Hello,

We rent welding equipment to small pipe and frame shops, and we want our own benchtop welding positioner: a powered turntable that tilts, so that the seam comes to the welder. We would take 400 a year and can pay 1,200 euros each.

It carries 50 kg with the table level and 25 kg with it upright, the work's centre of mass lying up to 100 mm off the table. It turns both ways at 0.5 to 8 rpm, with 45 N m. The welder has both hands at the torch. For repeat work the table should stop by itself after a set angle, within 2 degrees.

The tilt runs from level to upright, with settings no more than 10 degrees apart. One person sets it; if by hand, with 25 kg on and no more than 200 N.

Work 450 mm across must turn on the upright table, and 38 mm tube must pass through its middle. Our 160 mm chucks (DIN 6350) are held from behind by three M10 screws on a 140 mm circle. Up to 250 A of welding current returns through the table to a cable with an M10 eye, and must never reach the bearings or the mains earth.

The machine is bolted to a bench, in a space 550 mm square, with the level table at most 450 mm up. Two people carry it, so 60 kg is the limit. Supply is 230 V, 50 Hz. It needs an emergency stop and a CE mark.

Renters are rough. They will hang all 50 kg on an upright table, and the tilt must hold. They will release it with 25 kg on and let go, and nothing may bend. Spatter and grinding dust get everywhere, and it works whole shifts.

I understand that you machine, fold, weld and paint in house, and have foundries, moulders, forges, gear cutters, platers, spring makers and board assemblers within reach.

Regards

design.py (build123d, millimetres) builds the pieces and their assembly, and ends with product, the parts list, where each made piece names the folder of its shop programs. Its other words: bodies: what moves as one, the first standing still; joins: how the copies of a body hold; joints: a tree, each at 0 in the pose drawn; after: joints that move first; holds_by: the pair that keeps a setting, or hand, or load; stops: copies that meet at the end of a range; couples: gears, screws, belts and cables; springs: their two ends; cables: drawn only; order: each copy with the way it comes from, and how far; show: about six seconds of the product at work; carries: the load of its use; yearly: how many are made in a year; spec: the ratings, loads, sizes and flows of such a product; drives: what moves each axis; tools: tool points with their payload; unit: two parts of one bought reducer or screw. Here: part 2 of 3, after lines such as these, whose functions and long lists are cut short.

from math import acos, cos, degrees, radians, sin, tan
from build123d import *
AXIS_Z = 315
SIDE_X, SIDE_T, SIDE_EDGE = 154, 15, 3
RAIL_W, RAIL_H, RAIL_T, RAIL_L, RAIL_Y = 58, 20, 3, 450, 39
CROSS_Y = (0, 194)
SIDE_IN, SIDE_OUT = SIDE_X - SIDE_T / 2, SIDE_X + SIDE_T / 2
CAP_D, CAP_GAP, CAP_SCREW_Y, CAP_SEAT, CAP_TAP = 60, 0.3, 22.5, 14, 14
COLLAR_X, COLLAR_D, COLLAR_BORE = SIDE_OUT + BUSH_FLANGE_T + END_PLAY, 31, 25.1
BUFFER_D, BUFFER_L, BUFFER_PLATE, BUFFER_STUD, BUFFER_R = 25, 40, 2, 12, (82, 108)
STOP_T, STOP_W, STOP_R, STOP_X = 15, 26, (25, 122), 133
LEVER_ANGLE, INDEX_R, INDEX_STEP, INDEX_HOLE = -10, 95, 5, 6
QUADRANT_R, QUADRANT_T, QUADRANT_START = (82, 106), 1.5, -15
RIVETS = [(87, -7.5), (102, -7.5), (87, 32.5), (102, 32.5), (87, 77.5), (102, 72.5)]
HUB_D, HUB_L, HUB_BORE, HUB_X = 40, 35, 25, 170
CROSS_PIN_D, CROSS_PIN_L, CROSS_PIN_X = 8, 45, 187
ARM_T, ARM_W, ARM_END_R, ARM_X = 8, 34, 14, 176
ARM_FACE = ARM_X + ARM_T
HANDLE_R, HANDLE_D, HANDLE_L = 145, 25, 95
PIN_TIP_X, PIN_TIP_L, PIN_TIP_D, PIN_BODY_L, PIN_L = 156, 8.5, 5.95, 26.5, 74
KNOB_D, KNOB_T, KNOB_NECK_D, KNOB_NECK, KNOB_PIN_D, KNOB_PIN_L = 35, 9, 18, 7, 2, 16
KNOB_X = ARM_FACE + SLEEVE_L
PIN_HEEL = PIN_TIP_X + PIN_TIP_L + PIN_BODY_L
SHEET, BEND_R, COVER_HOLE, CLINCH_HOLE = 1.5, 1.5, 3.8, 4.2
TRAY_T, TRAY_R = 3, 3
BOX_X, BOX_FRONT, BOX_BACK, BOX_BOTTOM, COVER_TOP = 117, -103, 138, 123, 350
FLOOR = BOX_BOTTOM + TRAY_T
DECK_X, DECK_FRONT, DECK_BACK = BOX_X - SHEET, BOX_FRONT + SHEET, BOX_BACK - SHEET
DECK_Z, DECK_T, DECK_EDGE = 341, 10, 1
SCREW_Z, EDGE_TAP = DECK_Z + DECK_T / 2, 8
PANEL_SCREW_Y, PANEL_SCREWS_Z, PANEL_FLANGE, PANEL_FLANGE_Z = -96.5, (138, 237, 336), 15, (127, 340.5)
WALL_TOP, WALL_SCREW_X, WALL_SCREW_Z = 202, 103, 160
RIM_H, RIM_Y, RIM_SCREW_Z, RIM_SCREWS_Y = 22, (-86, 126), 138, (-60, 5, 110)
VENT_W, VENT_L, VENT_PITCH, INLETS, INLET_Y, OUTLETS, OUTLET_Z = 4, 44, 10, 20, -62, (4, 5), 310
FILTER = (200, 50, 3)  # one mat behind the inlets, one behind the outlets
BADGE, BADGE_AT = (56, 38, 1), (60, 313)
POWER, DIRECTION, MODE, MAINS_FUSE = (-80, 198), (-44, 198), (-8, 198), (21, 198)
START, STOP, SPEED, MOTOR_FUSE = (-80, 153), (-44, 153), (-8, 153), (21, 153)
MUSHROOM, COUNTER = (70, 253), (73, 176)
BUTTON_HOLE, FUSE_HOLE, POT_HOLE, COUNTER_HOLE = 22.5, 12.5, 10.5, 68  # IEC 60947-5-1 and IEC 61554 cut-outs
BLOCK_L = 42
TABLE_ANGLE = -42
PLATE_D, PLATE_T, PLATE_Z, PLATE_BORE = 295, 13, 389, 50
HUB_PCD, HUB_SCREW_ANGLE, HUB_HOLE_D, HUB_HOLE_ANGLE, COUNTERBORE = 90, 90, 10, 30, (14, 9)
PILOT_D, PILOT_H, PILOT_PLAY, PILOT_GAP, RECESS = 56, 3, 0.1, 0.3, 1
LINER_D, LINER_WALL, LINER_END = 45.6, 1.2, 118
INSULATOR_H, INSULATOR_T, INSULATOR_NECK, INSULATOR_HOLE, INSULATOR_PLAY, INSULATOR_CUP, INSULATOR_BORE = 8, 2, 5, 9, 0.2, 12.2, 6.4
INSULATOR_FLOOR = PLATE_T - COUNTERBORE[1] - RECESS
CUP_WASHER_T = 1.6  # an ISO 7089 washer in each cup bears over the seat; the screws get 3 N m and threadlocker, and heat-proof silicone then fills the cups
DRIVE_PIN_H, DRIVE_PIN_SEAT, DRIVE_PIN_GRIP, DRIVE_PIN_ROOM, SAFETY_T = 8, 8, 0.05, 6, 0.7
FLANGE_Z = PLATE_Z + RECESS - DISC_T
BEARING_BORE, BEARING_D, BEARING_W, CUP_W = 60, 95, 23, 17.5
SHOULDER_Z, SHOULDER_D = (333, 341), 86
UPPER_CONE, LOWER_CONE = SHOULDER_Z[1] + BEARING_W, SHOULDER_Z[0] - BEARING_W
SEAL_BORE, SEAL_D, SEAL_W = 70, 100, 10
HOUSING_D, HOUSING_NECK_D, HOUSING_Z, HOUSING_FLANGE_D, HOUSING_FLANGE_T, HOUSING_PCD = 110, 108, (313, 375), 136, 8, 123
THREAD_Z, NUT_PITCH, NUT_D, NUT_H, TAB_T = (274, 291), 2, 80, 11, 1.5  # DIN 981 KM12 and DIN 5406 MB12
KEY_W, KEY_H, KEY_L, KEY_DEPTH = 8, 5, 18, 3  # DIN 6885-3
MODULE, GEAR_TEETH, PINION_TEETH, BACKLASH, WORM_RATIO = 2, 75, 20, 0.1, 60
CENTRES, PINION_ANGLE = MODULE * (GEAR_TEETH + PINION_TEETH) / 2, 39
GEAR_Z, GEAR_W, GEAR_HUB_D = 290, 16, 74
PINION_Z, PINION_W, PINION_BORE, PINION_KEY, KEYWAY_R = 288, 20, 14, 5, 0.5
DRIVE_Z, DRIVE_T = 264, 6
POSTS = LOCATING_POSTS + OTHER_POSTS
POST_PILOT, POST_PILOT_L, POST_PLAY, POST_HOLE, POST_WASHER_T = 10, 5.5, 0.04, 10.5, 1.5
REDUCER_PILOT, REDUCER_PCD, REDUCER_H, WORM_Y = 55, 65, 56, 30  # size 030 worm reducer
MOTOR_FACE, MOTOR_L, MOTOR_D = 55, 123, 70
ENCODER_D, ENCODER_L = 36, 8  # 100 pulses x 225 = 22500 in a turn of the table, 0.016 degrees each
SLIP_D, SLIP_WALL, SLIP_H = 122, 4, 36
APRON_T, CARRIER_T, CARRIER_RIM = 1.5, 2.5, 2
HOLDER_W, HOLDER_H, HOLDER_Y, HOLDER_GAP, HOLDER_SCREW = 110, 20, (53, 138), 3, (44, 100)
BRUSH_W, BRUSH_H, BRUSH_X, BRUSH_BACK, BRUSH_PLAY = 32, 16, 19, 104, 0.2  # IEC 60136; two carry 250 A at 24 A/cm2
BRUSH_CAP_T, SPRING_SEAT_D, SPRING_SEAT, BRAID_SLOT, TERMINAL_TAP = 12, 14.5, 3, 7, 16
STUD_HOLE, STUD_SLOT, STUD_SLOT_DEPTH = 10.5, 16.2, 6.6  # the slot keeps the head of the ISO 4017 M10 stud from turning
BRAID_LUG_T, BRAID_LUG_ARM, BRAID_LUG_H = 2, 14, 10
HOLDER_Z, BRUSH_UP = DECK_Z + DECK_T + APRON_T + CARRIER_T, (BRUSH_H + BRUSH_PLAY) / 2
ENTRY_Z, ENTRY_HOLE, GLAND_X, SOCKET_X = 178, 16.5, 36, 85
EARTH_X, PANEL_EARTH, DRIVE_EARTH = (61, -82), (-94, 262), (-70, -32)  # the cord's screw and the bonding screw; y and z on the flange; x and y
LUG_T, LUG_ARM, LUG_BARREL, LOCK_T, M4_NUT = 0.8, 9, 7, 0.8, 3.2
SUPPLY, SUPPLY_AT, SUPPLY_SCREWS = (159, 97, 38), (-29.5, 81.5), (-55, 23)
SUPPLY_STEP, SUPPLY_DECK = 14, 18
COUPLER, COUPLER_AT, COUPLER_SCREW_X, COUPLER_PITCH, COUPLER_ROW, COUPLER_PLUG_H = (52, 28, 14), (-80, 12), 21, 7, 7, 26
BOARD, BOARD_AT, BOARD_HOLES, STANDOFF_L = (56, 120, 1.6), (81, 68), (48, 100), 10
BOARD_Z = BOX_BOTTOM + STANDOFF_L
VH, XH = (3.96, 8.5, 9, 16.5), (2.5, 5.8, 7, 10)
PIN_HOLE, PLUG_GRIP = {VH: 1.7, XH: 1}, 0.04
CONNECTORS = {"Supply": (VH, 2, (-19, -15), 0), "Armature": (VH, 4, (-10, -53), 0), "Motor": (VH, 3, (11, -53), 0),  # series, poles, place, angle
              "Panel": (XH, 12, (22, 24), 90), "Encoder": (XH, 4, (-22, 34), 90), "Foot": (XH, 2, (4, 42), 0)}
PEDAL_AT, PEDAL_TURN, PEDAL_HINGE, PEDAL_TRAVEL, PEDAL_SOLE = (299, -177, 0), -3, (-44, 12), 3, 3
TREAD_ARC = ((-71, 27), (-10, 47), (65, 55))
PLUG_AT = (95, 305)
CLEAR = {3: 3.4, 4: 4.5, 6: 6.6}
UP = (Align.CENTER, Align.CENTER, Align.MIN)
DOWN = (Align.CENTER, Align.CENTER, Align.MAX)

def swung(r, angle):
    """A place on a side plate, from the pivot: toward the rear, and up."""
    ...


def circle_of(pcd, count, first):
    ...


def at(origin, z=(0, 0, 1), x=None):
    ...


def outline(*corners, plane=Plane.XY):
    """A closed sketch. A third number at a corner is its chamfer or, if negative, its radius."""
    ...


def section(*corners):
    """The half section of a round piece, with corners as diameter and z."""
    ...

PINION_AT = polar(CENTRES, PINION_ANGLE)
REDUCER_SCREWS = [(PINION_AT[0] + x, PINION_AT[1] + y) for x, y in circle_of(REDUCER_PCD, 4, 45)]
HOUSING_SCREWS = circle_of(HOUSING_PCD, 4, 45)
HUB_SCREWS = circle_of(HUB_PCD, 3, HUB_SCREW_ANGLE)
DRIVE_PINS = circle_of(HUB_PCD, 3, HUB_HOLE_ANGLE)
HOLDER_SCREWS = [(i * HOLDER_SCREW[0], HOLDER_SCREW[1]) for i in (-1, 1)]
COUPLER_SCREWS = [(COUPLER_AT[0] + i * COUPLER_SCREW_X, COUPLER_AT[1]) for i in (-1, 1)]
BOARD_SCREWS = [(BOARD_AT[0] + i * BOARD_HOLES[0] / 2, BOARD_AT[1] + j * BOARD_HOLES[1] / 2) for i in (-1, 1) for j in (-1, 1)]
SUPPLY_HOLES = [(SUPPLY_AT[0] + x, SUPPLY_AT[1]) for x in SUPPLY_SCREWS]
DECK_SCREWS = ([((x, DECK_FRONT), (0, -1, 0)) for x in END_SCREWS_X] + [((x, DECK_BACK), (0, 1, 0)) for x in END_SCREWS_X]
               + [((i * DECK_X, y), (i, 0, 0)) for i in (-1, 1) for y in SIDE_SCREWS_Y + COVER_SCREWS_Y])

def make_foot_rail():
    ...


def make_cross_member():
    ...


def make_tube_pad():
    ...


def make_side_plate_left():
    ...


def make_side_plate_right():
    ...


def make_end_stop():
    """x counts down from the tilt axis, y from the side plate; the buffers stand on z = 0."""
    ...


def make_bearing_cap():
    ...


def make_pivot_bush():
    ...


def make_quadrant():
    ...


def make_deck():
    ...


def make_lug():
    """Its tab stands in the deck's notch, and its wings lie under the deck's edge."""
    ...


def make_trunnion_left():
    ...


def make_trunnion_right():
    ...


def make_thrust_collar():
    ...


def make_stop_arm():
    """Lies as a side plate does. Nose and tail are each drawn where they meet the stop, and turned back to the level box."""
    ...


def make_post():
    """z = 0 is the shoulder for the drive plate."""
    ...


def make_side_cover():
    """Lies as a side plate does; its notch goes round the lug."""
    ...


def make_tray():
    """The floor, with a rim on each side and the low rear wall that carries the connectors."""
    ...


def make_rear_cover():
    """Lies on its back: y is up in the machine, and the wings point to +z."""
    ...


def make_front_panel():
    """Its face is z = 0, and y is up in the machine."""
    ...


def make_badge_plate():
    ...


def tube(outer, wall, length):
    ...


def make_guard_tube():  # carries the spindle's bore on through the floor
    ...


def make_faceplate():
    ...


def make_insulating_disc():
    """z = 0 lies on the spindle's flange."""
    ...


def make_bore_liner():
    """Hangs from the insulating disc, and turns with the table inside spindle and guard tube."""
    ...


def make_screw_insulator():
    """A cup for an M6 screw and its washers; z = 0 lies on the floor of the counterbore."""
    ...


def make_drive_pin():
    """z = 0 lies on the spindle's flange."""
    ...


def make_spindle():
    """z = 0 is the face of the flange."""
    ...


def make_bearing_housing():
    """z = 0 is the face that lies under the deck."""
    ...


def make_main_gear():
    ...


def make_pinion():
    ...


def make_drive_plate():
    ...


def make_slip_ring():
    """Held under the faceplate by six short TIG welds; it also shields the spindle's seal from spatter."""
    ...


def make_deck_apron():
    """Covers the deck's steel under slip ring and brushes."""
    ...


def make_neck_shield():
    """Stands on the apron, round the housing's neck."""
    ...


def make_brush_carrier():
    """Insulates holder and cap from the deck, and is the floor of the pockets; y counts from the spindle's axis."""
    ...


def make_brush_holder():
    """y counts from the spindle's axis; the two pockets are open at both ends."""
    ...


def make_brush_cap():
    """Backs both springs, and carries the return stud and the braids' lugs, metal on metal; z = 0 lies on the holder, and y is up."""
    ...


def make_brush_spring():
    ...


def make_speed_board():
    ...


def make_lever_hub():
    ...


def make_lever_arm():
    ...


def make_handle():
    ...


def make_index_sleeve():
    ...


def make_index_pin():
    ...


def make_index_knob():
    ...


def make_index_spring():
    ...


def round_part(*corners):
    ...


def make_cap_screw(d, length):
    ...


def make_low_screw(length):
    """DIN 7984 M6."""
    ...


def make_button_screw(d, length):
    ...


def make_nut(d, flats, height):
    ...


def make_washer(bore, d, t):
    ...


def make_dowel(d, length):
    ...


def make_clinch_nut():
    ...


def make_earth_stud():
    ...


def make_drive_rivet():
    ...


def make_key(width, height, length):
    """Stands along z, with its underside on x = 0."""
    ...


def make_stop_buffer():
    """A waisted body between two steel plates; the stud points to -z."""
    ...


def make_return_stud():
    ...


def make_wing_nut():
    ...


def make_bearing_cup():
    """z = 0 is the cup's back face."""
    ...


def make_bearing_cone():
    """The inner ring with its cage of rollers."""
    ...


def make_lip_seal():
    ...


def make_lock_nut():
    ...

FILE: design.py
def make_tab_washer():  # drawn flat; one tab is bent into a slot of the nut once the bearings are set
    with BuildPart() as washer:
        with BuildSketch():
            Circle(73 / 2)
            with PolarLocations(38, 17):
                Rectangle(10, 7)
            Circle(BEARING_BORE / 2 + 0.1, mode=Mode.SUBTRACT)
            with Locations((BEARING_BORE / 2, 0)):
                Rectangle(5, KEY_W - 0.2)
        extrude(amount=TAB_T)
    return washer.part


# The gearmotor's origin is the middle of the reducer's mounting face; the worm lies along -x.
WORM = Plane((0, WORM_Y, -REDUCER_H / 2), (0, 1, 0), (-1, 0, 0))


def make_reducer_case():
    with BuildPart() as case:
        extrude(outline((-40, -40, -8), (40, -40, -8), (40, 57, -8), (-40, 57, -8)), REDUCER_H, dir=(0, 0, -1))
        Cylinder(REDUCER_PILOT / 2 - 0.03, 2.5, align=UP)
        with Locations(WORM):
            add(round_part((0, 38), (46, 38), (46, MOTOR_FACE - 7), (80, MOTOR_FACE - 7), (80, MOTOR_FACE), (0, MOTOR_FACE)))
            add(round_part((0, -34), (10.04, -34), (10.04, -22), (20, -22), (20, 22), (10.04, 22), (10.04, 60), (0, 60)), mode=Mode.SUBTRACT)
        add(round_part((0, -52), (25.04, -52), (25.04, -40), (50, -40), (50, -16), (25.04, -16), (25.04, 3), (0, 3)), mode=Mode.SUBTRACT)
        with Locations(*circle_of(REDUCER_PCD, 4, 45)):
            Hole(6 / 2, 11)
    return case.part


def make_reducer_output():
    """The worm wheel on its keyed output shaft."""
    seat, top = PINION_Z - DRIVE_Z, PINION_Z + PINION_W - 1 - DRIVE_Z
    with BuildPart() as output:
        revolve(section((0, -51.8), (25, -51.8), (25, -39.9), (44, -39.9), (44, -16.1), (25, -16.1), (25, 3), (20, 3), (20, seat),
                        (PINION_BORE - 0.02, seat), (PINION_BORE - 0.02, top, 0.5), (0, top)), Axis.Z)
        with Locations((PINION_BORE / 2 - 3, 0, seat + PINION_W / 2 - 1)):
            add(make_key(PINION_KEY, PINION_KEY, 14), mode=Mode.SUBTRACT)
        with Locations((0, 0, top)):
            Hole(4 / 2, 14)
    return output.part


def make_motor_stator():
    with BuildPart() as stator:
        revolve(section((10.04, 0), (80, 0), (80, 8), (MOTOR_D, 8), (MOTOR_D, MOTOR_L, -4), (0, MOTOR_L), (0, MOTOR_L - 3), (10.04, MOTOR_L - 3),
                        (10.04, MOTOR_L - 12), (47, MOTOR_L - 12), (47, 12), (10.04, 12)), Axis.Z)
        with Locations(*[at((i * (MOTOR_D / 2 - 2), 0, MOTOR_L - 20), (i, 0, 0)) for i in (-1, 1)]):
            Cylinder(8, 6, align=UP)  # brush caps
    return stator.part


def make_motor_rotor():
    """Armature, commutator and shaft, with the worm on its end."""
    worm = -MOTOR_FACE
    return round_part((0, worm - 33.8), (10, worm - 33.8), (10, worm - 21.9), (15, worm - 21.9), (15, worm + 21.9), (10, worm + 21.9), (10, 20), (45, 20, 3),
                      (45, 88, 3), (22, 88), (22, 108), (10, 108), (10, MOTOR_L - 3.2), (0, MOTOR_L - 3.2))


def make_motor_encoder():
    return round_part((0, 0), (ENCODER_D, 0), (ENCODER_D, ENCODER_L, 1), (0, ENCODER_L))


def make_brush():
    """x and y count from the spindle's axis; a boss on its back guides the spring."""
    with BuildPart() as brush:
        with Locations((BRUSH_X, 0)):
            Box(BRUSH_W, BRUSH_BACK, BRUSH_H, align=(Align.CENTER, Align.MIN, Align.CENTER))
        Hole(SLIP_D / 2)
        with Locations(at((BRUSH_X, BRUSH_BACK, 0), (0, 1, 0))):
            Cylinder(11 / 2, SPRING_SEAT, align=UP)
    return brush.part


# ---------------------------------------------------------------- Bought: electrics. A panel device has z = 0 on the panel's face.

def make_bezel(height):
    """The chromed head of a 22 mm device, with its threaded barrel."""
    return round_part((0, -14), (22, -14), (22, 0), (29, 0), (29, height, 0.8), (25.2, height), (25.2, 2), (0, 2))


def make_contact_block():
    with BuildPart() as block:
        Box(30, 40, BLOCK_L - 3, align=DOWN)
        chamfer(block.edges().filter_by(Axis.Z), 3)
        Hole(22 / 2, 16)
        with GridLocations(14, 24, 2, 2), Locations((0, 0, -BLOCK_L)):
            Box(6, 6, 3, align=UP)
    return block.part


def make_push_button():
    return round_part((0, 2), (25, 2), (25, 12, -1), (0, 12))


def make_selector_knob():
    with BuildPart() as knob:
        revolve(section((0, 2), (25, 2), (25, 12.5, -1), (0, 12.5)), Axis.Z)
        extrude(outline((-12, 12.2), (12, 12.2), (14, 25, -2), (-13, 27, -2), plane=Plane.YZ), 3.5, both=True)
    return knob.part


def make_mushroom():
    with BuildPart() as mushroom:
        revolve(section((0, 2), (25, 2), (25, 6.2), (29, 6.2), (29, 19), (40, 21, -1), (40, 29, -3), (28, 31), (0, 31)), Axis.Z)
        with BuildSketch(Plane.XY.offset(31)):
            for start in (0, 120, 240):
                SlotArc(CenterArc((0, 0), 11.5, start, 85, mode=Mode.PRIVATE), 1.6)
        extrude(amount=0.5)  # ribs for the twist that releases it
    return mushroom.part


def make_power_switch():
    with BuildPart() as switch:
        with BuildSketch():
            RectangleRounded(31, 41, 5)
        extrude(amount=8, taper=6)
        Cylinder(22 / 2, 14, align=DOWN)
        with Locations((0, 0, 3)):
            Box(24.4, 33.4, 6, align=UP, mode=Mode.SUBTRACT)
    return switch.part


def make_power_key(height):
    with BuildPart() as key:
        Box(24, 16.2, height, align=UP)
        fillet(key.edges().group_by(Axis.Z)[-1] + key.edges().filter_by(Axis.Z), 1.5)
    return key.part


def make_fuse_holder():
    with BuildPart() as holder:
        revolve(section((0, -35), (11, -35), (11, -12), (12, -12), (12, 0), (17, 0), (17, 5, 1), (13.5, 5), (12.5, 17, -1.5), (0, 17)), Axis.Z)
        with PolarLocations(7, 12), Locations((0, 0, 7)):
            Cylinder(0.9, 11, align=UP, mode=Mode.SUBTRACT)  # grip of the cap
        with GridLocations(0, 7, 1, 2), Locations((0, 0, -39)):
            Box(3, 1.5, 4, align=UP)
    return holder.part


def make_potentiometer():
    return round_part((0, -16), (24, -16, 1), (24, -SHEET), (10, -SHEET), (10, 7), (6.1, 7), (6.1, 9), (0, 9))


def make_pot_shaft():
    return round_part((0, 9), (6, 9), (6, 18, 0.5), (0, 18))


def make_speed_knob():
    with BuildPart() as knob:
        revolve(section((19.5, 1), (23, 1), (23, 6), (20.5, 9), (18, 21), (15, 21), (15, 19.5), (0, 19.5), (0, 18), (6, 18), (6, 9.5), (12, 9.5), (19.5, 5.5)), Axis.Z)
        with PolarLocations(10.6, 14), Locations((0, 0, 9)):
            Cylinder(1.3, 13, align=UP, mode=Mode.SUBTRACT)
    return knob.part


def make_knob_cap():
    return round_part((0, 19.5), (15, 19.5), (15, 21), (17.5, 21), (17.5, 23, -1), (0, 23))


def make_counter():
    with BuildPart() as counter:
        Box(72, 72, 7, align=UP)
        chamfer(counter.edges().group_by(Axis.Z)[-1], 1.5)
        Box(COUNTER_HOLE - 0.6, COUNTER_HOLE - 0.6, 92, align=DOWN)
        with GridLocations(0, 44, 1, 2), Locations((0, 0, -96)):
            Box(56, 10, 4, align=UP)  # terminal strips
        with Locations((0, 0, 6)):
            Box(64, 64, 1, align=UP, mode=Mode.SUBTRACT)
        with Locations((0, 8, 5)):
            Box(58, 30, 1, align=UP, mode=Mode.SUBTRACT)
        with Locations((0, -19, 5)):
            Box(58, 18, 1, align=UP, mode=Mode.SUBTRACT)
    return counter.part


def make_counter_window():
    with BuildPart() as window:
        Box(58, 30, 1.2, align=UP)
    return window.part


def make_counter_keys():
    with BuildPart() as keys:
        with BuildSketch():
            with Locations((0, 4)):
                Rectangle(58, 10)
            with Locations((-16.5, -5), (16.5, -5)):
                Rectangle(8, 8)
        extrude(amount=0.6)
        with BuildSketch():
            with Locations((0, 4)), GridLocations(8.25, 0, 7, 1):
                RectangleRounded(7, 9, 1)
            with Locations((-16.5, -5), (16.5, -5)):
                RectangleRounded(7.5, 7, 1)
        extrude(amount=1.8)
    return keys.part


def make_counter_clip():
    with BuildPart() as clip:
        Box(75, 75, 10, align=DOWN)
        Box(COUNTER_HOLE - 0.6, COUNTER_HOLE - 0.6, 10, align=DOWN, mode=Mode.SUBTRACT)
    return clip.part


def make_power_supply():
    length, width, height = SUPPLY
    with BuildPart() as supply:
        Box(length, width, height, align=UP)
        with Locations((length / 2, 0, 8)):
            Box(2 * SUPPLY_STEP, width, height, align=UP, mode=Mode.SUBTRACT)
        with Locations(((length - SUPPLY_STEP) / 2, 0, 0)):
            Box(SUPPLY_STEP, 68, SUPPLY_DECK, align=UP)
        with Locations((-SUPPLY_STEP / 2, 0, height)), GridLocations(12, 42, 10, 2):
            Box(4, 32, 2, mode=Mode.SUBTRACT)  # vents
        with Locations(*[(x, 0, 0) for x in SUPPLY_SCREWS]):
            Cylinder(3 / 2, 5, align=UP, mode=Mode.SUBTRACT)
    return supply.part


def make_mains_socket():
    """Screw terminals in the rear row, the plug's pocket in the front one."""
    with BuildPart() as socket:
        Box(*COUPLER, align=UP)
        with GridLocations(2 * COUPLER_SCREW_X, 0, 2, 1), Locations((0, 0, COUPLER[2])):
            CounterBoreHole(CLEAR[3] / 2, 3.5, COUPLER[2] - 5)
        add(make_mains_coupler(PLUG_GRIP), mode=Mode.SUBTRACT)
    return socket.part


def make_mains_coupler(less=0):
    """The plug of the panel's mains wires, where it stands in its socket; a rib keys it."""
    with BuildPart() as plug:
        with Locations((0, -COUPLER_ROW, 5)):
            Box(4 * COUPLER_PITCH + 2 - less, 9, COUPLER_PLUG_H - 5, align=UP)
            with Locations((COUPLER_PITCH, 5)):
                Box(3, 3, COUPLER_PLUG_H - 5, align=UP)
    return plug.part


def make_header(name):
    (pitch, width, height, _), poles = CONNECTORS[name][:2]
    with BuildPart() as header:
        Box((poles + 1) * pitch, width, height, align=UP)
        add(make_plug(name, PLUG_GRIP), mode=Mode.SUBTRACT)
    return header.part


def make_plug(name, less=0):
    """Where it stands in its header; a rib keys it."""
    (pitch, width, _, height), poles = CONNECTORS[name][:2]
    with BuildPart() as plug:
        with Locations((0, 0, 2)):
            Box((poles + 1) * pitch - 1.8 - less, width - 1.8, height - 2, align=UP)
            Box(1.5, width / 2, height - 2, align=(Align.CENTER, Align.MIN, Align.MIN))
    return plug.part


def make_filter_mat():
    with BuildPart() as mat:
        Box(*FILTER, align=UP)
    return mat.part


def make_gland():
    with BuildPart() as gland:
        revolve(section((0, -8), (16, -8), (16, 0), (15.2, 0), (15.2, 5.5), (21.2, 5.5), (21.2, 25, -4), (0, 25)), Axis.Z)
        add(make_nut(10, 19, 3.5))
        Hole(6.5 / 2)
    return gland.part


def make_pedal_socket():
    return round_part((0, -14), (12, -14), (12, -10), (16, -10), (16, 0), (19, 0), (19, 2), (16, 2), (16, 8), (0, 8))


def make_pedal_plug():
    return round_part((16, 2), (19, 2), (19, 12), (16, 12), (16, 28), (11, 36), (0, 36), (0, 8), (16, 8))


def make_mains_plug():  # CEE 7/7
    with BuildPart() as plug:
        revolve(section((0, 0), (12, 0), (14, 14), (30, 26), (36, 32), (36, 50, 1), (0, 50)), Axis.Z)
        with GridLocations(19, 0, 2, 1), Locations((0, 0, 50)):
            Cylinder(2.4, 19, align=UP)
    return plug.part


def make_braid_lug():
    with BuildPart() as lug:
        with BuildSketch():
            with Locations((BRAID_LUG_ARM / 2, 0)):
                SlotCenterToCenter(BRAID_LUG_ARM, 13)
        extrude(amount=BRAID_LUG_T)
        with Locations((BRAID_LUG_ARM, 0)):
            Cylinder(4.5, BRAID_LUG_H, align=UP)
        Hole(6.4 / 2)
    return lug.part


def make_earth_lug(*sides):
    """A ring terminal with a barrel on each of the sides, -1 or 1."""
    with BuildPart() as lug:
        with BuildSketch():
            for side in sides:
                with Locations((side * LUG_ARM / 2, 0)):
                    SlotCenterToCenter(LUG_ARM, 8)
        extrude(amount=LUG_T)
        with Locations(*[(side * LUG_ARM, 0) for side in sides]):
            Cylinder(2.2, LUG_BARREL, align=UP)
        Hole(4.3 / 2)
    return lug.part


# ---------------------------------------------------------------- Bought: pedal

def pedal_plan(inset, back):
    front = TREAD_ARC[0][0] + inset
    right = [(26 - inset, front, inset - 11), (35 - inset, -15, -150), (36 - inset, back - inset, inset - 12)]
    return outline(*right, *[(-x, y, r) for x, y, r in reversed(right)])


def under_tread(drop):
    """All that lies under the tread's arc, lowered by drop."""
    with BuildPart() as room:
        with BuildSketch(Plane.YZ):
            with BuildLine():
                arc = ThreePointArc(*[(y, z - drop) for y, z in TREAD_ARC])
                Polyline(arc @ 1, (80, TREAD_ARC[2][1] - drop), (80, 0), (-80, 0), (-80, TREAD_ARC[0][1] - drop - 4), arc @ 0)
            make_face()
        extrude(amount=45, both=True)
    return room.part


def make_pedal_base():
    with BuildPart() as base:
        with BuildSketch():
            add(outline((-28, -72, -12), (28, -72, -12), (38, -15, -150), (39, 87, -20), (-39, 87, -20), (-38, -15, -150)))
            with Locations((0, -76)):
                Circle(12)
            with Locations((0, -78), (-19, 79), (19, 79)):
                Circle(2.5, mode=Mode.SUBTRACT)
        extrude(amount=PEDAL_SOLE)
        with Locations((0, -54, 0)):
            Box(44, 110, 18, align=(Align.CENTER, Align.MIN, Align.MIN))  # switch housing
        with Locations((0, 20, 0)):
            Box(44, 36, 32, align=(Align.CENTER, Align.MIN, Align.MIN))
        with Locations(at((0, *PEDAL_HINGE), (1, 0, 0))):
            Cylinder(4, 53.6)
            Hole(2.5)
    return base.part


def make_pedal_pin():
    """A rivet with a head outside each cheek of the treadle."""
    return round_part((0, -33), (6.5, -33, -1.5), (6.5, -31), (5, -31), (5, 31), (6.5, 31), (6.5, 33, -1.5), (0, 33))


def make_pedal_treadle():
    front, back = TREAD_ARC[0][0], TREAD_ARC[2][0]
    lift = PEDAL_SOLE + (back - PEDAL_HINGE[0]) * tan(radians(PEDAL_TRAVEL))
    with BuildPart() as pattern:
        with BuildSketch():
            for angle in (35, -35):
                with Locations(Rot(0, 0, angle)), GridLocations(9.5, 0, 13, 1):
                    Rectangle(1.4, 200)
            add(outline((-31, -14), (31, -14), (32, 60, -8), (-32, 60, -8)), mode=Mode.INTERSECT)
            add(outline((-30, -28), (0, -23), (30, -28), (30, -26.5), (0, -21.5), (-30, -26.5)))
            with Locations((0, -49)), GridLocations(6, 6, 7, 6):
                Circle(1.3)
            with Locations((0, -28)), GridLocations(6, 0, 5, 1):
                Circle(1.3)
        extrude(amount=60)
        add(under_tread(-0.8), mode=Mode.INTERSECT)
    with BuildPart() as treadle:
        extrude(pedal_plan(0, back), 60, dir=(0, 0, 1))
        add(under_tread(0), mode=Mode.INTERSECT)
        fillet(max(treadle.faces().filter_by(GeomType.CYLINDER), key=lambda face: face.area).edges(), 2.5)
        add(pattern.part)
        add(extrude(pedal_plan(2.5, back), 60, dir=(0, 0, 1), mode=Mode.PRIVATE) & under_tread(3), mode=Mode.SUBTRACT)
        extrude(outline((-80, 0), (80, 0), (80, lift), (back, lift), (PEDAL_HINGE[0] - 8, PEDAL_SOLE + 0.5), (front + 6, PEDAL_SOLE), (-80, PEDAL_SOLE), plane=Plane.YZ),
                45, both=True, mode=Mode.SUBTRACT)
        with Locations(at((0, *PEDAL_HINGE), (1, 0, 0))):
            Hole(2.55)
        with Locations(at((0, front, PEDAL_SOLE), (0, 1, 0))):
            Hole(9, 4)
        with BuildSketch(Plane.XZ.offset(-back)):
            SlotCenterToCenter(58, 10, rotation=90)  # way out for the cable
        extrude(amount=4, both=True, mode=Mode.SUBTRACT)
    return treadle.part


# ---------------------------------------------------------------- Places

def beside(x):
    """The plane of a side plate at x: its x points to the rear, its y up."""
    return at((x, 0, AXIS_Z), (1, 0, 0), (0, 1, 0))


def lever(r, out):
    """On the lever, r from the pivot and out from the machine's middle."""
    return at((0, 0, AXIS_Z), (-1, 0, 0), (0, *swung(1, LEVER_ANGLE))) * Pos(r, 0, out)


def panel(device, out=0.0):
    return at((device[0], BOX_FRONT - out, device[1]), (0, -1, 0), (1, 0, 0))


def rear(x, out=0.0, inward=False):
    """On the tray's rear wall, out from the face that is meant."""
    return at((x, DECK_BACK - TRAY_T - out, ENTRY_Z), (0, -1, 0), (1, 0, 0)) if inward else at((x, DECK_BACK + out, ENTRY_Z), (0, 1, 0), (1, 0, 0))


def table(z, x=0.0, y=0.0):
    return Rot(0, 0, TABLE_ANGLE) * Pos(x, y, z)


def brush_cap(x, up, out):
    """On the brush cap, out from the holder's rear face."""
    return at((x, HOLDER_Y[1] + out, HOLDER_Z + up), (0, 1, 0), (-1, 0, 0))


def connector(name):
    return Pos(*BOARD_AT, BOARD_Z + BOARD[2]) * Location(*CONNECTORS[name][2:])


def spot(place):
    return [round(v, 3) for v in place.position]


FLIP = Rot(180, 0, 0)
PINION_TURN = PINION_ANGLE + 180 + 180 / PINION_TEETH + (PINION_ANGLE - TABLE_ANGLE) * GEAR_TEETH / PINION_TEETH
GEARMOTOR = Pos(*PINION_AT, DRIVE_Z)
OUTPUT = GEARMOTOR * Rot(0, 0, PINION_TURN)
MOTOR = GEARMOTOR * WORM.location * Pos(0, 0, MOTOR_FACE)
PEDAL = Pos(*PEDAL_AT) * Rot(0, 0, PEDAL_TURN)
FLANGE_STUD = at((-DECK_X, *PANEL_EARTH), (1, 0, 0), (0, 0, -1))
EARTH_LUGS = [rear(x, LOCK_T + M4_NUT, True) * Rot(0, 0, 90) for x in EARTH_X]
EARTH_RINGS = [FLANGE_STUD * Pos(0, 0, SHEET), Pos(*DRIVE_EARTH, DRIVE_Z) * FLIP]
END_STOP = at((SIDE_IN, -BUFFER_L, AXIS_Z), (0, 1, 0), (0, 0, -1))
INSULATORS = [table(PLATE_Z + PLATE_T - COUNTERBORE[1], *place) for place in HUB_SCREWS] + [Pos(*place, HOLDER_Z + INSULATOR_FLOOR) for place in HOLDER_SCREWS]
BRAID_LUGS = [brush_cap(i * HOLDER_SCREW[0], HOLDER_H / 2, BRUSH_CAP_T) * Rot(0, 0, 90 + 90 * i) for i in (-1, 1)]

if __name__ == "__main__":
    rail, member, cap, bush, lug, post = make_foot_rail(), make_cross_member(), make_bearing_cap(), make_pivot_bush(), make_lug(), make_post()
    brush, brush_spring, braid_lug, insulator, drive_pin = make_brush(), make_brush_spring(), make_braid_lug(), make_screw_insulator(), make_drive_pin()
    cup, cone, rivet, buffer, mat = make_bearing_cup(), make_bearing_cone(), make_drive_rivet(), make_stop_buffer(), make_filter_mat()
    m3x5, m3x6, m3x8 = (make_button_screw(3, length) for length in (5, 6, 8))
    m4x12, m6x12, m6x16, m6x20, m6x25 = (make_cap_screw(*size) for size in ((4, 12), (6, 12), (6, 16), (6, 20), (6, 25)))
    m4_nut, m12_nut, m16_nut, m10_washer = make_nut(4, 7, M4_NUT), make_nut(12, 18, 6), make_nut(16, 24, 8), make_washer(10.5, 20, 2)
    bezel, block, button, selector, fuse = make_bezel(12), make_contact_block(), make_push_button(), make_selector_knob(), make_fuse_holder()
    side_cover, standoff, post_washer = make_side_cover(), make_washer(3, 4.2, STANDOFF_L), make_washer(6.4, 14, POST_WASHER_T)
    clinch_nut, lock_washer, safety_washer = make_clinch_nut(), make_washer(4.3, 8, LOCK_T), make_washer(6.4, 10, SAFETY_T)
    cup_washer, low_screw = make_washer(6.4, 12, CUP_WASHER_T), make_low_screw(20)
    earth_screw, earth_lug, earth_ring = make_button_screw(4, 12), make_earth_lug(-1, 1), make_earth_lug(1)
    assembly = Compound(children=[
        *[at((i * SIDE_X, RAIL_Y, RAIL_H), (0, 0, -1), (0, 1, 0)) * rail for i in (-1, 1)],  # Foot rail
        *[Pos(0, y, RAIL_H) * FLIP * member for y in CROSS_Y],  # Cross member
        Pos(0, 0, RAIL_H) * make_tube_pad(),  # Tube pad-1
        beside(-SIDE_OUT) * make_side_plate_left(),  # Side plate left-1
        beside(SIDE_IN) * make_side_plate_right(),  # Side plate right-1
        beside(-SIDE_OUT - QUADRANT_T) * make_quadrant(),  # Quadrant-1
        *[beside(-SIDE_OUT - QUADRANT_T) * Pos(*swung(*place)) * FLIP * rivet for place in RIVETS],  # Drive rivet
        END_STOP * make_end_stop(),  # End stop-1
        *[END_STOP * Pos(r, SIDE_IN - STOP_X) * buffer for r in BUFFER_R],  # Stop buffer
        *[at((i * SIDE_OUT, 0, AXIS_Z), (i, 0, 0)) * bush for i in (-1, 1)],  # Pivot bush
        *[beside(x) * cap for x in (-SIDE_OUT, SIDE_IN)],  # Bearing cap
        *[Pos(i * SIDE_X, j * CAP_SCREW_Y, AXIS_Z + CAP_SEAT) * m6x25 for i in (-1, 1) for j in (-1, 1)],  # Cap screw
        Pos(0, 0, DECK_Z) * make_deck(),  # Deck-1
        *[beside(x) * lug for x in (-DECK_X, DECK_X - DECK_T)],  # Lug
        lever(0, DECK_X) * make_trunnion_left(),  # Trunnion left-1
        beside(DECK_X) * make_trunnion_right(),  # Trunnion right-1
        beside(STOP_X - STOP_T / 2) * make_stop_arm(),  # Stop arm-1
        *[Pos(*place, DRIVE_Z + DRIVE_T) * FLIP * post for place in POSTS],  # Post
        Pos(0, 0, DECK_Z) * make_bearing_housing(),  # Bearing housing-1
        *[Pos(*place, DECK_Z - HOUSING_FLANGE_T) * FLIP * m6x16 for place in HOUSING_SCREWS],  # Housing screw
        *[place * cup for place in (Pos(0, 0, SHOULDER_Z[1]), Pos(0, 0, SHOULDER_Z[0]) * FLIP)],  # Bearing cup
        *[place * cone for place in (Pos(0, 0, SHOULDER_Z[1]), Pos(0, 0, SHOULDER_Z[0]) * FLIP)],  # Bearing cone
        Pos(0, 0, HOUSING_Z[1] - SEAL_W) * make_lip_seal(),  # Lip seal-1
        table(FLANGE_Z) * make_spindle(),  # Spindle-1
        table(GEAR_Z) * make_main_gear(),  # Main gear-1
        table(LOWER_CONE - 2 - KEY_L / 2, BEARING_BORE / 2 - KEY_DEPTH) * make_key(KEY_W, KEY_H, KEY_L),  # Gear key-1
        table(GEAR_Z - TAB_T) * make_tab_washer(),  # Tab washer-1
        table(GEAR_Z - TAB_T - NUT_H) * make_lock_nut(),  # Lock nut-1
        *[table(FLANGE_Z, *place) * drive_pin for place in DRIVE_PINS],  # Drive pin
        table(FLANGE_Z) * make_insulating_disc(),  # Insulating disc-1
        table(LINER_END) * make_bore_liner(),  # Bore liner-1
        table(PLATE_Z) * make_faceplate(),  # Faceplate-1
        table(PLATE_Z + RECESS - SLIP_H) * make_slip_ring(),  # Slip ring-1
        *[place * insulator for place in INSULATORS],  # Screw insulator
        *[place * Pos(0, 0, INSULATOR_T) * cup_washer for place in INSULATORS],  # Cup washer
        *[place * Pos(0, 0, INSULATOR_T + CUP_WASHER_T) * safety_washer for place in INSULATORS],  # Safety washer
        *[place * Pos(0, 0, INSULATOR_T + CUP_WASHER_T + SAFETY_T) * low_screw for place in INSULATORS[:3]],  # Faceplate screw
        Pos(0, 0, DRIVE_Z) * make_drive_plate(),  # Drive plate-1
        *[Pos(*place, DRIVE_Z) * FLIP * post_washer for place in POSTS],  # Post washer
        *[Pos(*place, DRIVE_Z - POST_WASHER_T) * FLIP * m6x12 for place in POSTS],  # Post screw
        GEARMOTOR * make_reducer_case(),  # Reducer case-1
        OUTPUT * make_reducer_output(),  # Reducer output-1
        MOTOR * make_motor_stator(),  # Motor stator-1
        MOTOR * make_motor_rotor(),  # Motor rotor-1
        MOTOR * Pos(0, 0, MOTOR_L) * make_motor_encoder(),  # Motor encoder-1
        *[Pos(*place, DRIVE_Z + DRIVE_T) * m6x16 for place in REDUCER_SCREWS],  # Reducer screw
        OUTPUT * Pos(0, 0, PINION_Z - DRIVE_Z) * make_pinion(),  # Pinion-1
        OUTPUT * Pos(PINION_BORE / 2 - 3, 0, PINION_Z - DRIVE_Z + PINION_W / 2 - 1) * make_key(PINION_KEY, PINION_KEY, 14),  # Pinion key-1
        Pos(*PINION_AT, PINION_Z + PINION_W) * make_washer(4.3, 20, 2),  # End washer-1
        Pos(*PINION_AT, PINION_Z + PINION_W + 2) * lock_washer,  # End lock washer-1
        Pos(*PINION_AT, PINION_Z + PINION_W + 2 + LOCK_T) * m4x12,  # End screw-1
        Pos(0, 0, DECK_Z + DECK_T) * make_deck_apron(),  # Deck apron-1
        Pos(0, 0, DECK_Z + DECK_T + APRON_T) * make_neck_shield(),  # Neck shield-1
        Pos(0, 0, DECK_Z + DECK_T + APRON_T) * make_brush_carrier(),  # Brush carrier-1
        Pos(0, 0, HOLDER_Z) * make_brush_holder(),  # Brush holder-1
        *[place * Pos(0, 0, INSULATOR_T + CUP_WASHER_T + SAFETY_T) * m6x20 for place in INSULATORS[3:]],  # Holder screw
        *[Pos(0, 0, HOLDER_Z + BRUSH_UP) * Rot(0, turn, 0) * brush for turn in (180, 0)],  # Brush
        *[brush_cap(i * BRUSH_X, BRUSH_UP, BRUSH_BACK - HOLDER_Y[1]) * brush_spring for i in (-1, 1)],  # Brush spring
        brush_cap(0, 0, 0) * make_brush_cap(),  # Brush cap-1
        *[place * braid_lug for place in BRAID_LUGS],  # Braid lug
        *[place * Pos(0, 0, BRAID_LUG_T) * safety_washer for place in BRAID_LUGS],  # Terminal washer
        *[place * Pos(0, 0, BRAID_LUG_T + SAFETY_T) * m6x25 for place in BRAID_LUGS],  # Terminal screw
        brush_cap(0, HOLDER_H / 2, STUD_SLOT_DEPTH) * FLIP * Rot(0, 0, 90) * make_return_stud(),  # Return stud-1
        *[brush_cap(0, HOLDER_H / 2, BRUSH_CAP_T + out) * m10_washer for out in (0, 10.4)],  # Stud washer
        brush_cap(0, HOLDER_H / 2, BRUSH_CAP_T + 2) * make_nut(10, 16, 8.4),  # Stud nut-1
        brush_cap(0, HOLDER_H / 2, BRUSH_CAP_T + 12.4) * make_wing_nut(),  # Wing nut-1
        Pos(0, 0, BOX_BOTTOM) * make_tray(),  # Tray-1
        *[beside(x) * side_cover for x in (-BOX_X, DECK_X)],  # Side cover
        *[at((i * BOX_X, y, RIM_SCREW_Z), (i, 0, 0)) * m3x5 for i in (-1, 1) for y in RIM_SCREWS_Y],  # Rim screw
        Pos(0, 0, FLOOR) * make_guard_tube(),  # Guard tube-1
        *[place * mat for place in (Pos(0, INLET_Y, FLOOR), at((0, BOX_BACK - SHEET, OUTLET_Z), (0, -1, 0), (1, 0, 0)))],  # Filter mat
        at((0, BOX_BACK, BOX_BOTTOM), (0, -1, 0), (1, 0, 0)) * make_rear_cover(),  # Rear cover-1
        panel((0, BOX_BOTTOM)) * make_front_panel(),  # Front panel-1
        panel(BADGE_AT) * make_badge_plate(),  # Badge plate-1
        *[at((*place, SCREW_Z), way) * Pos(0, 0, SHEET) * m3x8 for place, way in DECK_SCREWS],  # Deck screw
        *[at((i * BOX_X, PANEL_SCREW_Y, z), (i, 0, 0)) * m3x5 for i in (-1, 1) for z in PANEL_SCREWS_Z],  # Panel screw
        *[at((i * (DECK_X - SHEET), PANEL_SCREW_Y, z), (-i, 0, 0)) * clinch_nut for i in (-1, 1) for z in PANEL_SCREWS_Z],  # Clinch nut
        *[at((i * WALL_SCREW_X, BOX_BACK, WALL_SCREW_Z), (0, 1, 0)) * m3x5 for i in (-1, 1)],  # Wall screw
        Pos(*SUPPLY_AT, FLOOR) * make_power_supply(),  # Power supply-1
        *[Pos(*place, BOX_BOTTOM) * FLIP * m3x6 for place in SUPPLY_HOLES],  # Supply screw
        Pos(*COUPLER_AT, FLOOR) * make_mains_socket(),  # Mains socket-1
        Pos(*COUPLER_AT, FLOOR) * make_mains_coupler(),  # Mains coupler-1
        *[Pos(*place, FLOOR + 5) * m3x8 for place in COUPLER_SCREWS],  # Socket screw
        *[Pos(*place, BOX_BOTTOM) * standoff for place in BOARD_SCREWS],  # Standoff

        Pos(*BOARD_AT, BOARD_Z) * make_speed_board(),  # Speed board-1
        *[Pos(*place, BOARD_Z + BOARD[2]) * m3x5 for place in BOARD_SCREWS],  # Board screw
        connector("Supply") * make_header("Supply"),  # Supply header-1
        connector("Supply") * make_plug("Supply"),  # Supply plug-1
        connector("Armature") * make_header("Armature"),  # Armature header-1
        connector("Armature") * make_plug("Armature"),  # Armature plug-1
        connector("Motor") * make_header("Motor"),  # Motor header-1
        connector("Motor") * make_plug("Motor"),  # Motor plug-1
        connector("Panel") * make_header("Panel"),  # Panel header-1
        connector("Panel") * make_plug("Panel"),  # Panel plug-1
        connector("Encoder") * make_header("Encoder"),  # Encoder header-1
        connector("Encoder") * make_plug("Encoder"),  # Encoder plug-1
        connector("Foot") * make_header("Foot"),  # Foot header-1
        connector("Foot") * make_plug("Foot"),  # Foot plug-1
        rear(GLAND_X) * make_gland(),  # Cord gland-1
        rear(SOCKET_X) * make_pedal_socket(),  # Pedal socket-1
        *[rear(x, 0, True) * m16_nut for x in (GLAND_X, SOCKET_X)],  # Entry nut
        rear(SOCKET_X) * make_pedal_plug(),  # Pedal plug-1
        *[rear(x) * earth_screw for x in EARTH_X],  # Earth screw
        *[rear(x, 0, True) * lock_washer for x in EARTH_X],  # Earth washer
        *[rear(x, LOCK_T + out, True) * m4_nut for out in (0, M4_NUT + LUG_T) for x in EARTH_X],  # Earth nut
        *[place * earth_lug for place in EARTH_LUGS],  # Earth lug
        *[place * earth_ring for place in EARTH_RINGS],  # Bond ring
        *[place * Pos(0, 0, LUG_T) * lock_washer for place in EARTH_RINGS],  # Bond washer
        FLANGE_STUD * make_earth_stud(),  # Bond stud-1
        EARTH_RINGS[0] * Pos(0, 0, LUG_T + LOCK_T) * m4_nut,  # Bond nut-1
        EARTH_RINGS[1] * Pos(0, 0, LUG_T + LOCK_T) * make_button_screw(4, 8),  # Bond screw-1
        panel(POWER) * make_power_switch(),  # Power switch-1
        panel(POWER, 3) * Pos(0, 8.3) * make_power_key(13),  # On key-1
        panel(POWER, 3) * Pos(0, -8.3) * make_power_key(9),  # Off key-1
        panel(POWER, -SHEET) * block,  # Power block-1
        panel(DIRECTION) * bezel,  # Direction bezel-1
        panel(DIRECTION) * Rot(0, 0, 45) * selector,  # Direction knob-1
        panel(DIRECTION, -SHEET) * block,  # Direction block-1
        panel(MODE) * bezel,  # Mode bezel-1
        panel(MODE) * Rot(0, 0, -45) * selector,  # Mode knob-1
        panel(MODE, -SHEET) * block,  # Mode block-1
        panel(START) * bezel,  # Start bezel-1
        panel(START) * button,  # Start button-1
        panel(START, -SHEET) * block,  # Start block-1
        panel(STOP) * bezel,  # Stop bezel-1
        panel(STOP) * button,  # Stop button-1
        panel(STOP, -SHEET) * block,  # Stop block-1
        panel(MUSHROOM) * make_bezel(6),  # Mushroom bezel-1
        panel(MUSHROOM) * make_mushroom(),  # Mushroom button-1
        panel(MUSHROOM, -SHEET) * block,  # Mushroom block-1
        panel(MAINS_FUSE) * fuse,  # Mains fuse-1
        panel(MOTOR_FUSE) * fuse,  # Motor fuse-1
        *[panel(device, -SHEET) * FLIP * m12_nut for device in (MAINS_FUSE, MOTOR_FUSE)],  # Fuse nut
        panel(SPEED) * make_potentiometer(),  # Potentiometer-1
        panel(SPEED) * make_pot_shaft(),  # Pot shaft-1
        panel(SPEED) * make_nut(10, 16, 5),  # Pot nut-1
        panel(SPEED) * make_speed_knob(),  # Speed knob-1
        panel(SPEED) * make_knob_cap(),  # Knob cap-1
        panel(COUNTER) * make_counter(),  # Counter-1
        panel(COUNTER, 5) * Pos(0, 8) * make_counter_window(),  # Counter window-1
        panel(COUNTER, 5) * Pos(0, -19) * make_counter_keys(),  # Counter keys-1
        panel(COUNTER, -SHEET) * make_counter_clip(),  # Counter clip-1
        lever(0, COLLAR_X) * make_thrust_collar(),  # Thrust collar-1
        lever(0, HUB_X) * make_lever_hub(),  # Lever hub-1
        lever(0, ARM_X) * make_lever_arm(),  # Lever arm-1
        lever(0, CROSS_PIN_X) * at((0, -CROSS_PIN_L / 2, 0), (0, 1, 0)) * make_dowel(CROSS_PIN_D, CROSS_PIN_L),  # Cross pin-1
        lever(HANDLE_R, ARM_FACE) * make_handle(),  # Handle-1
        lever(INDEX_R, ARM_FACE) * make_index_sleeve(),  # Index sleeve-1
        lever(INDEX_R, PIN_TIP_X) * make_index_pin(),  # Index pin-1
        lever(INDEX_R, PIN_HEEL) * make_index_spring(),  # Index spring-1
        lever(INDEX_R, KNOB_X) * make_index_knob(),  # Index knob-1
        lever(INDEX_R - KNOB_PIN_L / 2, KNOB_X + KNOB_NECK / 2) * Rot(0, 90, 0) * tube(KNOB_PIN_D, 0.4, KNOB_PIN_L),  # Knob pin-1
        PEDAL * make_pedal_base(),  # Pedal base-1
        PEDAL * at((0, *PEDAL_HINGE), (1, 0, 0)) * make_pedal_pin(),  # Pedal pin-1
        PEDAL * make_pedal_treadle(),  # Pedal treadle-1
        at((*PLUG_AT, 18), (1, 0, 0), (0, 1, 0)) * make_mains_plug(),  # Mains plug-1
    ])


# ---------------------------------------------------------------- Product

def copies(name, *numbers):
    return [f"{name}-{n}" for n in numbers or (1,)]


def every(name, count):
    return copies(name, *range(1, count + 1))


def made(name, material, finish, **more):
    return {name: {"folder": name.lower().replace(" ", "_"), "material": material, "finish": finish, **more}}


def bought(name, what, finish=None, material=None, grams=None, threads=None):
    more = {"finish": finish, "material": material, "grams": grams, "threads": threads}
    return {name: {"bought": what, **{word: value for word, value in more.items() if value}}}


def thread(male, d, pitch, start, end, x=0, y=0):
    return {"male": male, "d": d, "pitch": pitch, "from": [x, y, start], "to": [x, y, end]}


def put(names, way=None, travel=60, **more):
    names = [names] if isinstance(names, str) else names
    return {"put": names, **({"from": list(way), "travel": travel} if way else {}), **more}


def group(name, *steps):
    return {"group": name, "steps": list(steps)}


def lead(d, colour, *corners):
    """A wire in the box through its corners, each bent at four diameters."""
    points = [Vector(c) for c in corners]
    ways = [(b - a).normalized() for a, b in zip(points, points[1:])]
    stations = [(points[0], ways[0])]
    for corner, before, after in zip(points[1:], ways, ways[1:]):
        reach = 4 * d * tan(radians(before.get_angle(after)) / 2)
        stations += [(corner - before * reach, before), (corner + after * reach, after)]
    stations.append((points[-1], ways[-1]))
    stations = [s for s, last in zip(stations, [None] + stations) if not last or (s[0] - last[0]).length > 0.5]
    return {"d": d, "finish": colour, "through": [["box", [round(v, 2) for v in p], [round(v, 3) for v in way]] for p, way in stations]}


def wire(d, colour, start, moves, end):
    """A lead by its straight moves: "z180" goes to that height, and axes without a number go to the end's place."""
    corners = [list(start)]
    for move in moves.split():
        axes = move.rstrip("-0123456789")
        corners.append([float(move[len(axes):] or goal) if axis in axes else here for axis, here, goal in zip("xyz", corners[-1], end)])
    return lead(d, colour, *corners)


def braid(side):
    """From a brush through its spring and the cap, and in a loop that feeds the wear to its lug."""
    start, end = Vector(side * BRUSH_X, BRUSH_BACK + SPRING_SEAT, HOLDER_Z + BRUSH_UP), (BRAID_LUGS[side > 0] * Pos(BRAID_LUG_ARM, 0, BRAID_LUG_H)).position
    turn = Vector(start.X, end.Y, start.Z)
    stations = ((start, BACK), (turn, BACK), ((turn + end) / 2 + Vector(BACK) * (end - turn).length / 2, (side, 0, 0)), (end, FRONT))
    return {"d": 6, "finish": "black rubber", "through": [["box", [round(v, 2) for v in p], list(way)] for p, way in stations]}


def trailing(d, on_box, on_bench):
    """A cable that hangs from the box in a loop and runs on over the stand."""
    stations = [("box", *s) for s in on_box] + [("stand", *s) for s in on_bench]
    return {"d": d, "finish": "black rubber", "through": [[body, list(p), [round(v, 3) for v in Vector(way).normalized()]] for body, p, way in stations]}


BLUE, STEEL, BLACK, RED, TEAL = "#2443b8 paint", "mild steel S235", "black plastic", "#e8433c plastic", "#1d8480 paint"
GEARMOTOR_NAME = "worm gearmotor: PM DC motor 24 V 80 W 1800 rpm with thermal switch and encoder of 100 pulses, on worm reducer NMRV030 60:1"
BEARING_NAME = "tapered roller bearing 32012, 60 x 95 x 23"
POWER_NAME, MUSHROOM_NAME = "22 mm double push button I/O, latching, 2 poles, 250 V 10 A", "22 mm emergency stop button, 40 mm mushroom, latching, two opening contacts 24 V DC 10 A"
DIRECTION_NAME, MODE_NAME = "22 mm reversing switch, two positions, 24 V DC 10 A", "22 mm selector switch, two positions, one closing contact"
START_NAME, STOP_NAME = "22 mm push button, green, closing contact", "22 mm push button, red, opening contact"
COUNTER_NAME, POT_NAME, KNOB_NAME = "preset counter 72 x 72, 24 V DC 3 W, 5 kHz, with prescale, reset input and relay output", "potentiometer 10k linear, 24 mm, knurled shaft", "control knob 23 mm with cap"
PEDAL_NAME, SAFETY_NAME = "foot switch 250 V 10 A with return spring", "serrated conical safety washer 6.4 x 10"
SERIES, PHENOLIC = {VH: "JST VH, 10 A", XH: "JST XH, 3 A"}, ("phenolic laminate", "#2b2724 plastic")
BARREL = [thread(True, 22, 1.5, -SHEET, -14)]
BLOCKS = {"Power block": POWER_NAME, "Direction block": DIRECTION_NAME, "Mode block": MODE_NAME, "Start block": START_NAME, "Stop block": STOP_NAME, "Mushroom block": MUSHROOM_NAME}
LOCK_NAME = "serrated lock washer DIN 6798 A 4.3"
FUSE_THREAD = [thread(True, 12, 1, 0, -12)]
TOP, BELOW, LEFT, RIGHT, FRONT, BACK = (0, 0, 1), (0, 0, -1), (-1, 0, 0), (1, 0, 0), (0, -1, 0), (0, 1, 0)

PIECES = {
    **made("Foot rail", STEEL, BLUE), **made("Cross member", STEEL, BLUE), **made("Side plate left", STEEL, BLUE), **made("Side plate right", STEEL, BLUE),
    **made("Bearing cap", STEEL, BLUE), **made("Pivot bush", "phosphor bronze", BLUE), **made("Quadrant", "stainless steel 304", "stainless steel"),
    **made("Deck", STEEL, BLUE), **made("Lug", "structural steel S355", BLUE), **made("Post", STEEL, BLUE),
    **made("End stop", STEEL, BLUE), **made("Stop arm", "structural steel S355", BLUE), **made("Thrust collar", STEEL, BLUE),
    **made("Trunnion left", "structural steel S355", BLUE), **made("Trunnion right", "structural steel S355", BLUE),
    **made("Tray", STEEL, BLUE), **made("Rear cover", "steel DC01", BLUE), **made("Front panel", "steel DC01", BLUE),
    **made("Side cover", "steel DC01", BLUE), **made("Guard tube", STEEL, BLUE), **made("Badge plate", "acrylic", "#3a3a3a plastic"),
    **made("Faceplate", STEEL, "steel"), **made("Bearing housing", "steel C45", "blackened steel"),
    **made("Spindle", "steel C45", "steel", threads=[thread(True, BEARING_BORE, NUT_PITCH, THREAD_Z[1] - FLANGE_Z, THREAD_Z[0] - FLANGE_Z)]),
    **made("Main gear", "steel C45", "steel"), **made("Pinion", "case-hardening steel 16MnCr5", "steel"),
    **made("Drive plate", STEEL, "zinc steel", threads=[thread(False, 4, 0.7, DRIVE_T, 0, *DRIVE_EARTH)]),
    **made("Insulating disc", *PHENOLIC), **made("Screw insulator", *PHENOLIC), **made("Drive pin", *PHENOLIC), **made("Brush carrier", *PHENOLIC),
    **made("Deck apron", *PHENOLIC), **made("Neck shield", *PHENOLIC), **made("Tube pad", *PHENOLIC), **made("Bore liner", "FR4", "green plastic"),
    **bought("Filter mat", "self-extinguishing filter fleece 200 x 50 x 3 with self-adhesive edge", "grey plastic", "PA6 V0", 4),
    **made("Slip ring", STEEL, "steel"), **made("Brush holder", "brass C360", "brass"), **made("Brush cap", "brass C360", "brass"), **made("Brush spring", "spring steel", "steel"),
    **made("Speed board", "FR4", "green plastic"),
    **made("Lever hub", STEEL, "chrome"), **made("Lever arm", STEEL, "chrome"), **made("Handle", STEEL, "chrome"), **made("Index sleeve", "structural steel S355", "chrome"),
    **made("Index knob", "free-cutting steel 11SMnPb30", "chrome"), **made("Index pin", "alloy steel 42CrMo4", "blackened steel"), **made("Index spring", "spring steel", "steel"),
    **bought("Drive rivet", "round head grooved pin ISO 8746 3x8", "stainless steel", "stainless steel 304", 0.6),
    **bought("Stop buffer", "polyurethane buffer 25 x 40, 90 Shore A, steel end plates, stud M6 x 12", "black rubber", "TPU", 40, [thread(True, 6, 1, 0, -BUFFER_STUD)]),
    **bought("Cross pin", "grooved pin ISO 8740 8x45", "zinc steel", "free-cutting steel 11SMnPb30", 18), **bought("Knob pin", "slotted spring pin ISO 8752 2x16", "blackened steel", "spring steel", 0.3),
    **bought("Safety washer", SAFETY_NAME, "blackened steel", "spring steel", 0.3), **bought("Terminal washer", SAFETY_NAME, "blackened steel", "spring steel", 0.3),
    **bought("Post washer", "conical spring washer DIN 6796 6", "blackened steel", "spring steel", 1.4), **bought("End lock washer", LOCK_NAME, "zinc steel", "spring steel", 0.2),
    **bought("Cap screw", "ISO4762 M6x25", "stainless steel"), **bought("Housing screw", "ISO4762 M6x16"), **bought("Cup washer", "ISO7089 M6", "stainless steel"),
    **bought("Faceplate screw", "low head socket cap screw DIN 7984 M6x20", "stainless steel", "stainless steel 304", 5.5, [thread(True, 6, 1, 0, -20)]),
    **bought("Post screw", "ISO4762 M6x12"), **bought("Reducer screw", "ISO4762 M6x16"), **bought("Terminal screw", "ISO4762 M6x25"),
    **bought("End screw", "ISO4762 M4x12"), **bought("Holder screw", "ISO4762 M6x20"), **bought("End washer", "shaft end washer 4.3 x 20 x 2", "zinc steel", STEEL, 5),
    **bought("Deck screw", "ISO7380 M3x8", "stainless steel"), **bought("Panel screw", "ISO7380 M3x5", "stainless steel"), **bought("Wall screw", "ISO7380 M3x5", "stainless steel"),
    **bought("Rim screw", "ISO7380 M3x5", "stainless steel"), **bought("Clinch nut", "CLINCH M3"),
    **bought("Supply screw", "ISO7380 M3x6"), **bought("Socket screw", "ISO7380 M3x8"), **bought("Board screw", "ISO7380 M3x5"), **bought("Standoff", "STANDOFF M3x10"),
    **bought("Bearing cup", BEARING_NAME, "steel", "bearing steel 100Cr6", 200), **bought("Bearing cone", BEARING_NAME, "steel", "bearing steel 100Cr6", 390),
    **bought("Lip seal", "shaft seal DIN 3760 70 x 100 x 10, NBR", "black rubber", "rubber NBR", 45),
    **bought("Lock nut", "lock nut DIN 981 KM12, M60x2", "blackened steel", "steel C45", 160, [thread(False, BEARING_BORE, NUT_PITCH, NUT_H, 0)]),
    **bought("Tab washer", "tab washer DIN 5406 MB12", "steel", "steel DC01", 25),
    **bought("Gear key", "parallel key DIN 6885-3 A 8x5x18", "steel", "steel C45", 5), **bought("Pinion key", "parallel key DIN 6885-1 A 5x5x14", "steel", "steel C45", 3),
    **bought("Reducer case", GEARMOTOR_NAME, "#9aa3ad paint", "aluminium A380", 850, [thread(False, 6, 1, 0, -11, *place) for place in circle_of(REDUCER_PCD, 4, 45)]),
    **bought("Reducer output", GEARMOTOR_NAME, "steel", "steel C45", 400, [thread(False, 4, 0.7, PINION_Z + PINION_W - 1 - DRIVE_Z, PINION_Z + PINION_W - 15 - DRIVE_Z)]),
    **bought("Motor stator", GEARMOTOR_NAME, "#2b3a55 paint", STEEL, 1050), **bought("Motor rotor", GEARMOTOR_NAME, "steel", "steel C45", 600),
    **bought("Motor encoder", GEARMOTOR_NAME, BLACK, "PA6", 20),
    **bought("Brush", "copper-graphite earthing brush 16 x 32 with sleeved 16 mm2 braid, 125 A", "#7a4a35 plastic", "copper graphite", 130),
    **bought("Braid lug", "crimp cable lug 16 mm2, M6, 90 degrees", "copper", "copper", 10), **bought("Return stud", "ISO4017 M10x40", "brass"),
    **bought("Stud washer", "ISO7089 M10", "brass"), **bought("Stud nut", "ISO4032 M10", "brass"), **bought("Wing nut", "DIN315 M10", "brass"),
    **bought("Cord gland", "GLAND M16", BLACK), **bought("Entry nut", "ISO4035 M16x1.5"),
    **bought("Pedal socket", "round panel socket 16 mm, 2 poles, keyed", "nickel", "zinc", 12, [thread(True, 16, 1.5, 0, -10), thread(True, 16, 1, 2, 8)]),
    **bought("Pedal plug", "round cable plug 16 mm, 2 poles, keyed", "nickel", "zinc", 18, [thread(False, 16, 1, 2, 8)]),
    **bought("Earth screw", "ISO7380 M4x12"), **bought("Earth nut", "ISO4032 M4"), **bought("Earth lug", "twin ring terminal M4 for the earth wires", "brass", "brass C260", 2),
    **bought("Earth washer", LOCK_NAME, "zinc steel", "spring steel", 0.2), **bought("Bond washer", LOCK_NAME, "zinc steel", "spring steel", 0.2),
    **bought("Bond ring", "ring terminal M4 for an earth wire", "brass", "brass C260", 1), **bought("Bond stud", "STUD M4x8"), **bought("Bond nut", "ISO4032 M4"), **bought("Bond screw", "ISO7380 M4x8"),
    **bought("Mains plug", "mains plug CEE 7/7 250 V 16 A, moulded on its cord", BLACK, "PVC", 50),
    **bought("Power supply", "enclosed power supply 230 V AC to 24 V DC 150 W, constant-current limit", "aluminium", "aluminium 5052-H32", 630, [thread(False, 3, 0.5, 0, 5, x) for x in SUPPLY_SCREWS]),
    **bought("Mains socket", "flanged socket with screw terminals, 4 poles, keyed, 250 V 10 A", "#3c8a4a plastic", "PA6 V0", 25),
    **bought("Mains coupler", "terminal plug, 4 poles, keyed, 250 V 10 A", "#3c8a4a plastic", "PA6 V0", 10),
    **{f"{name} {half}": {"bought": f"keyed {half} {SERIES[series]}, {poles} poles", "finish": "white plastic", "material": "PA6 V0", "grams": 1}
       for name, (series, poles, _, _) in CONNECTORS.items() for half in ("header", "plug")},
    **bought("Power switch", POWER_NAME, BLACK, "PA6 V0", 20, BARREL), **bought("On key", POWER_NAME, "#12a03c plastic", "PC", 3), **bought("Off key", POWER_NAME, RED, "PC", 3),
    **bought("Direction bezel", DIRECTION_NAME, "chrome", "zinc", 30, BARREL), **bought("Direction knob", DIRECTION_NAME, BLACK, "PA6", 6),
    **bought("Mode bezel", MODE_NAME, "chrome", "zinc", 30, BARREL), **bought("Mode knob", MODE_NAME, BLACK, "PA6", 6),
    **bought("Start bezel", START_NAME, "chrome", "zinc", 30, BARREL), **bought("Start button", START_NAME, "#12a585 plastic", "PC", 4),
    **bought("Stop bezel", STOP_NAME, "chrome", "zinc", 30, BARREL), **bought("Stop button", STOP_NAME, RED, "PC", 4),
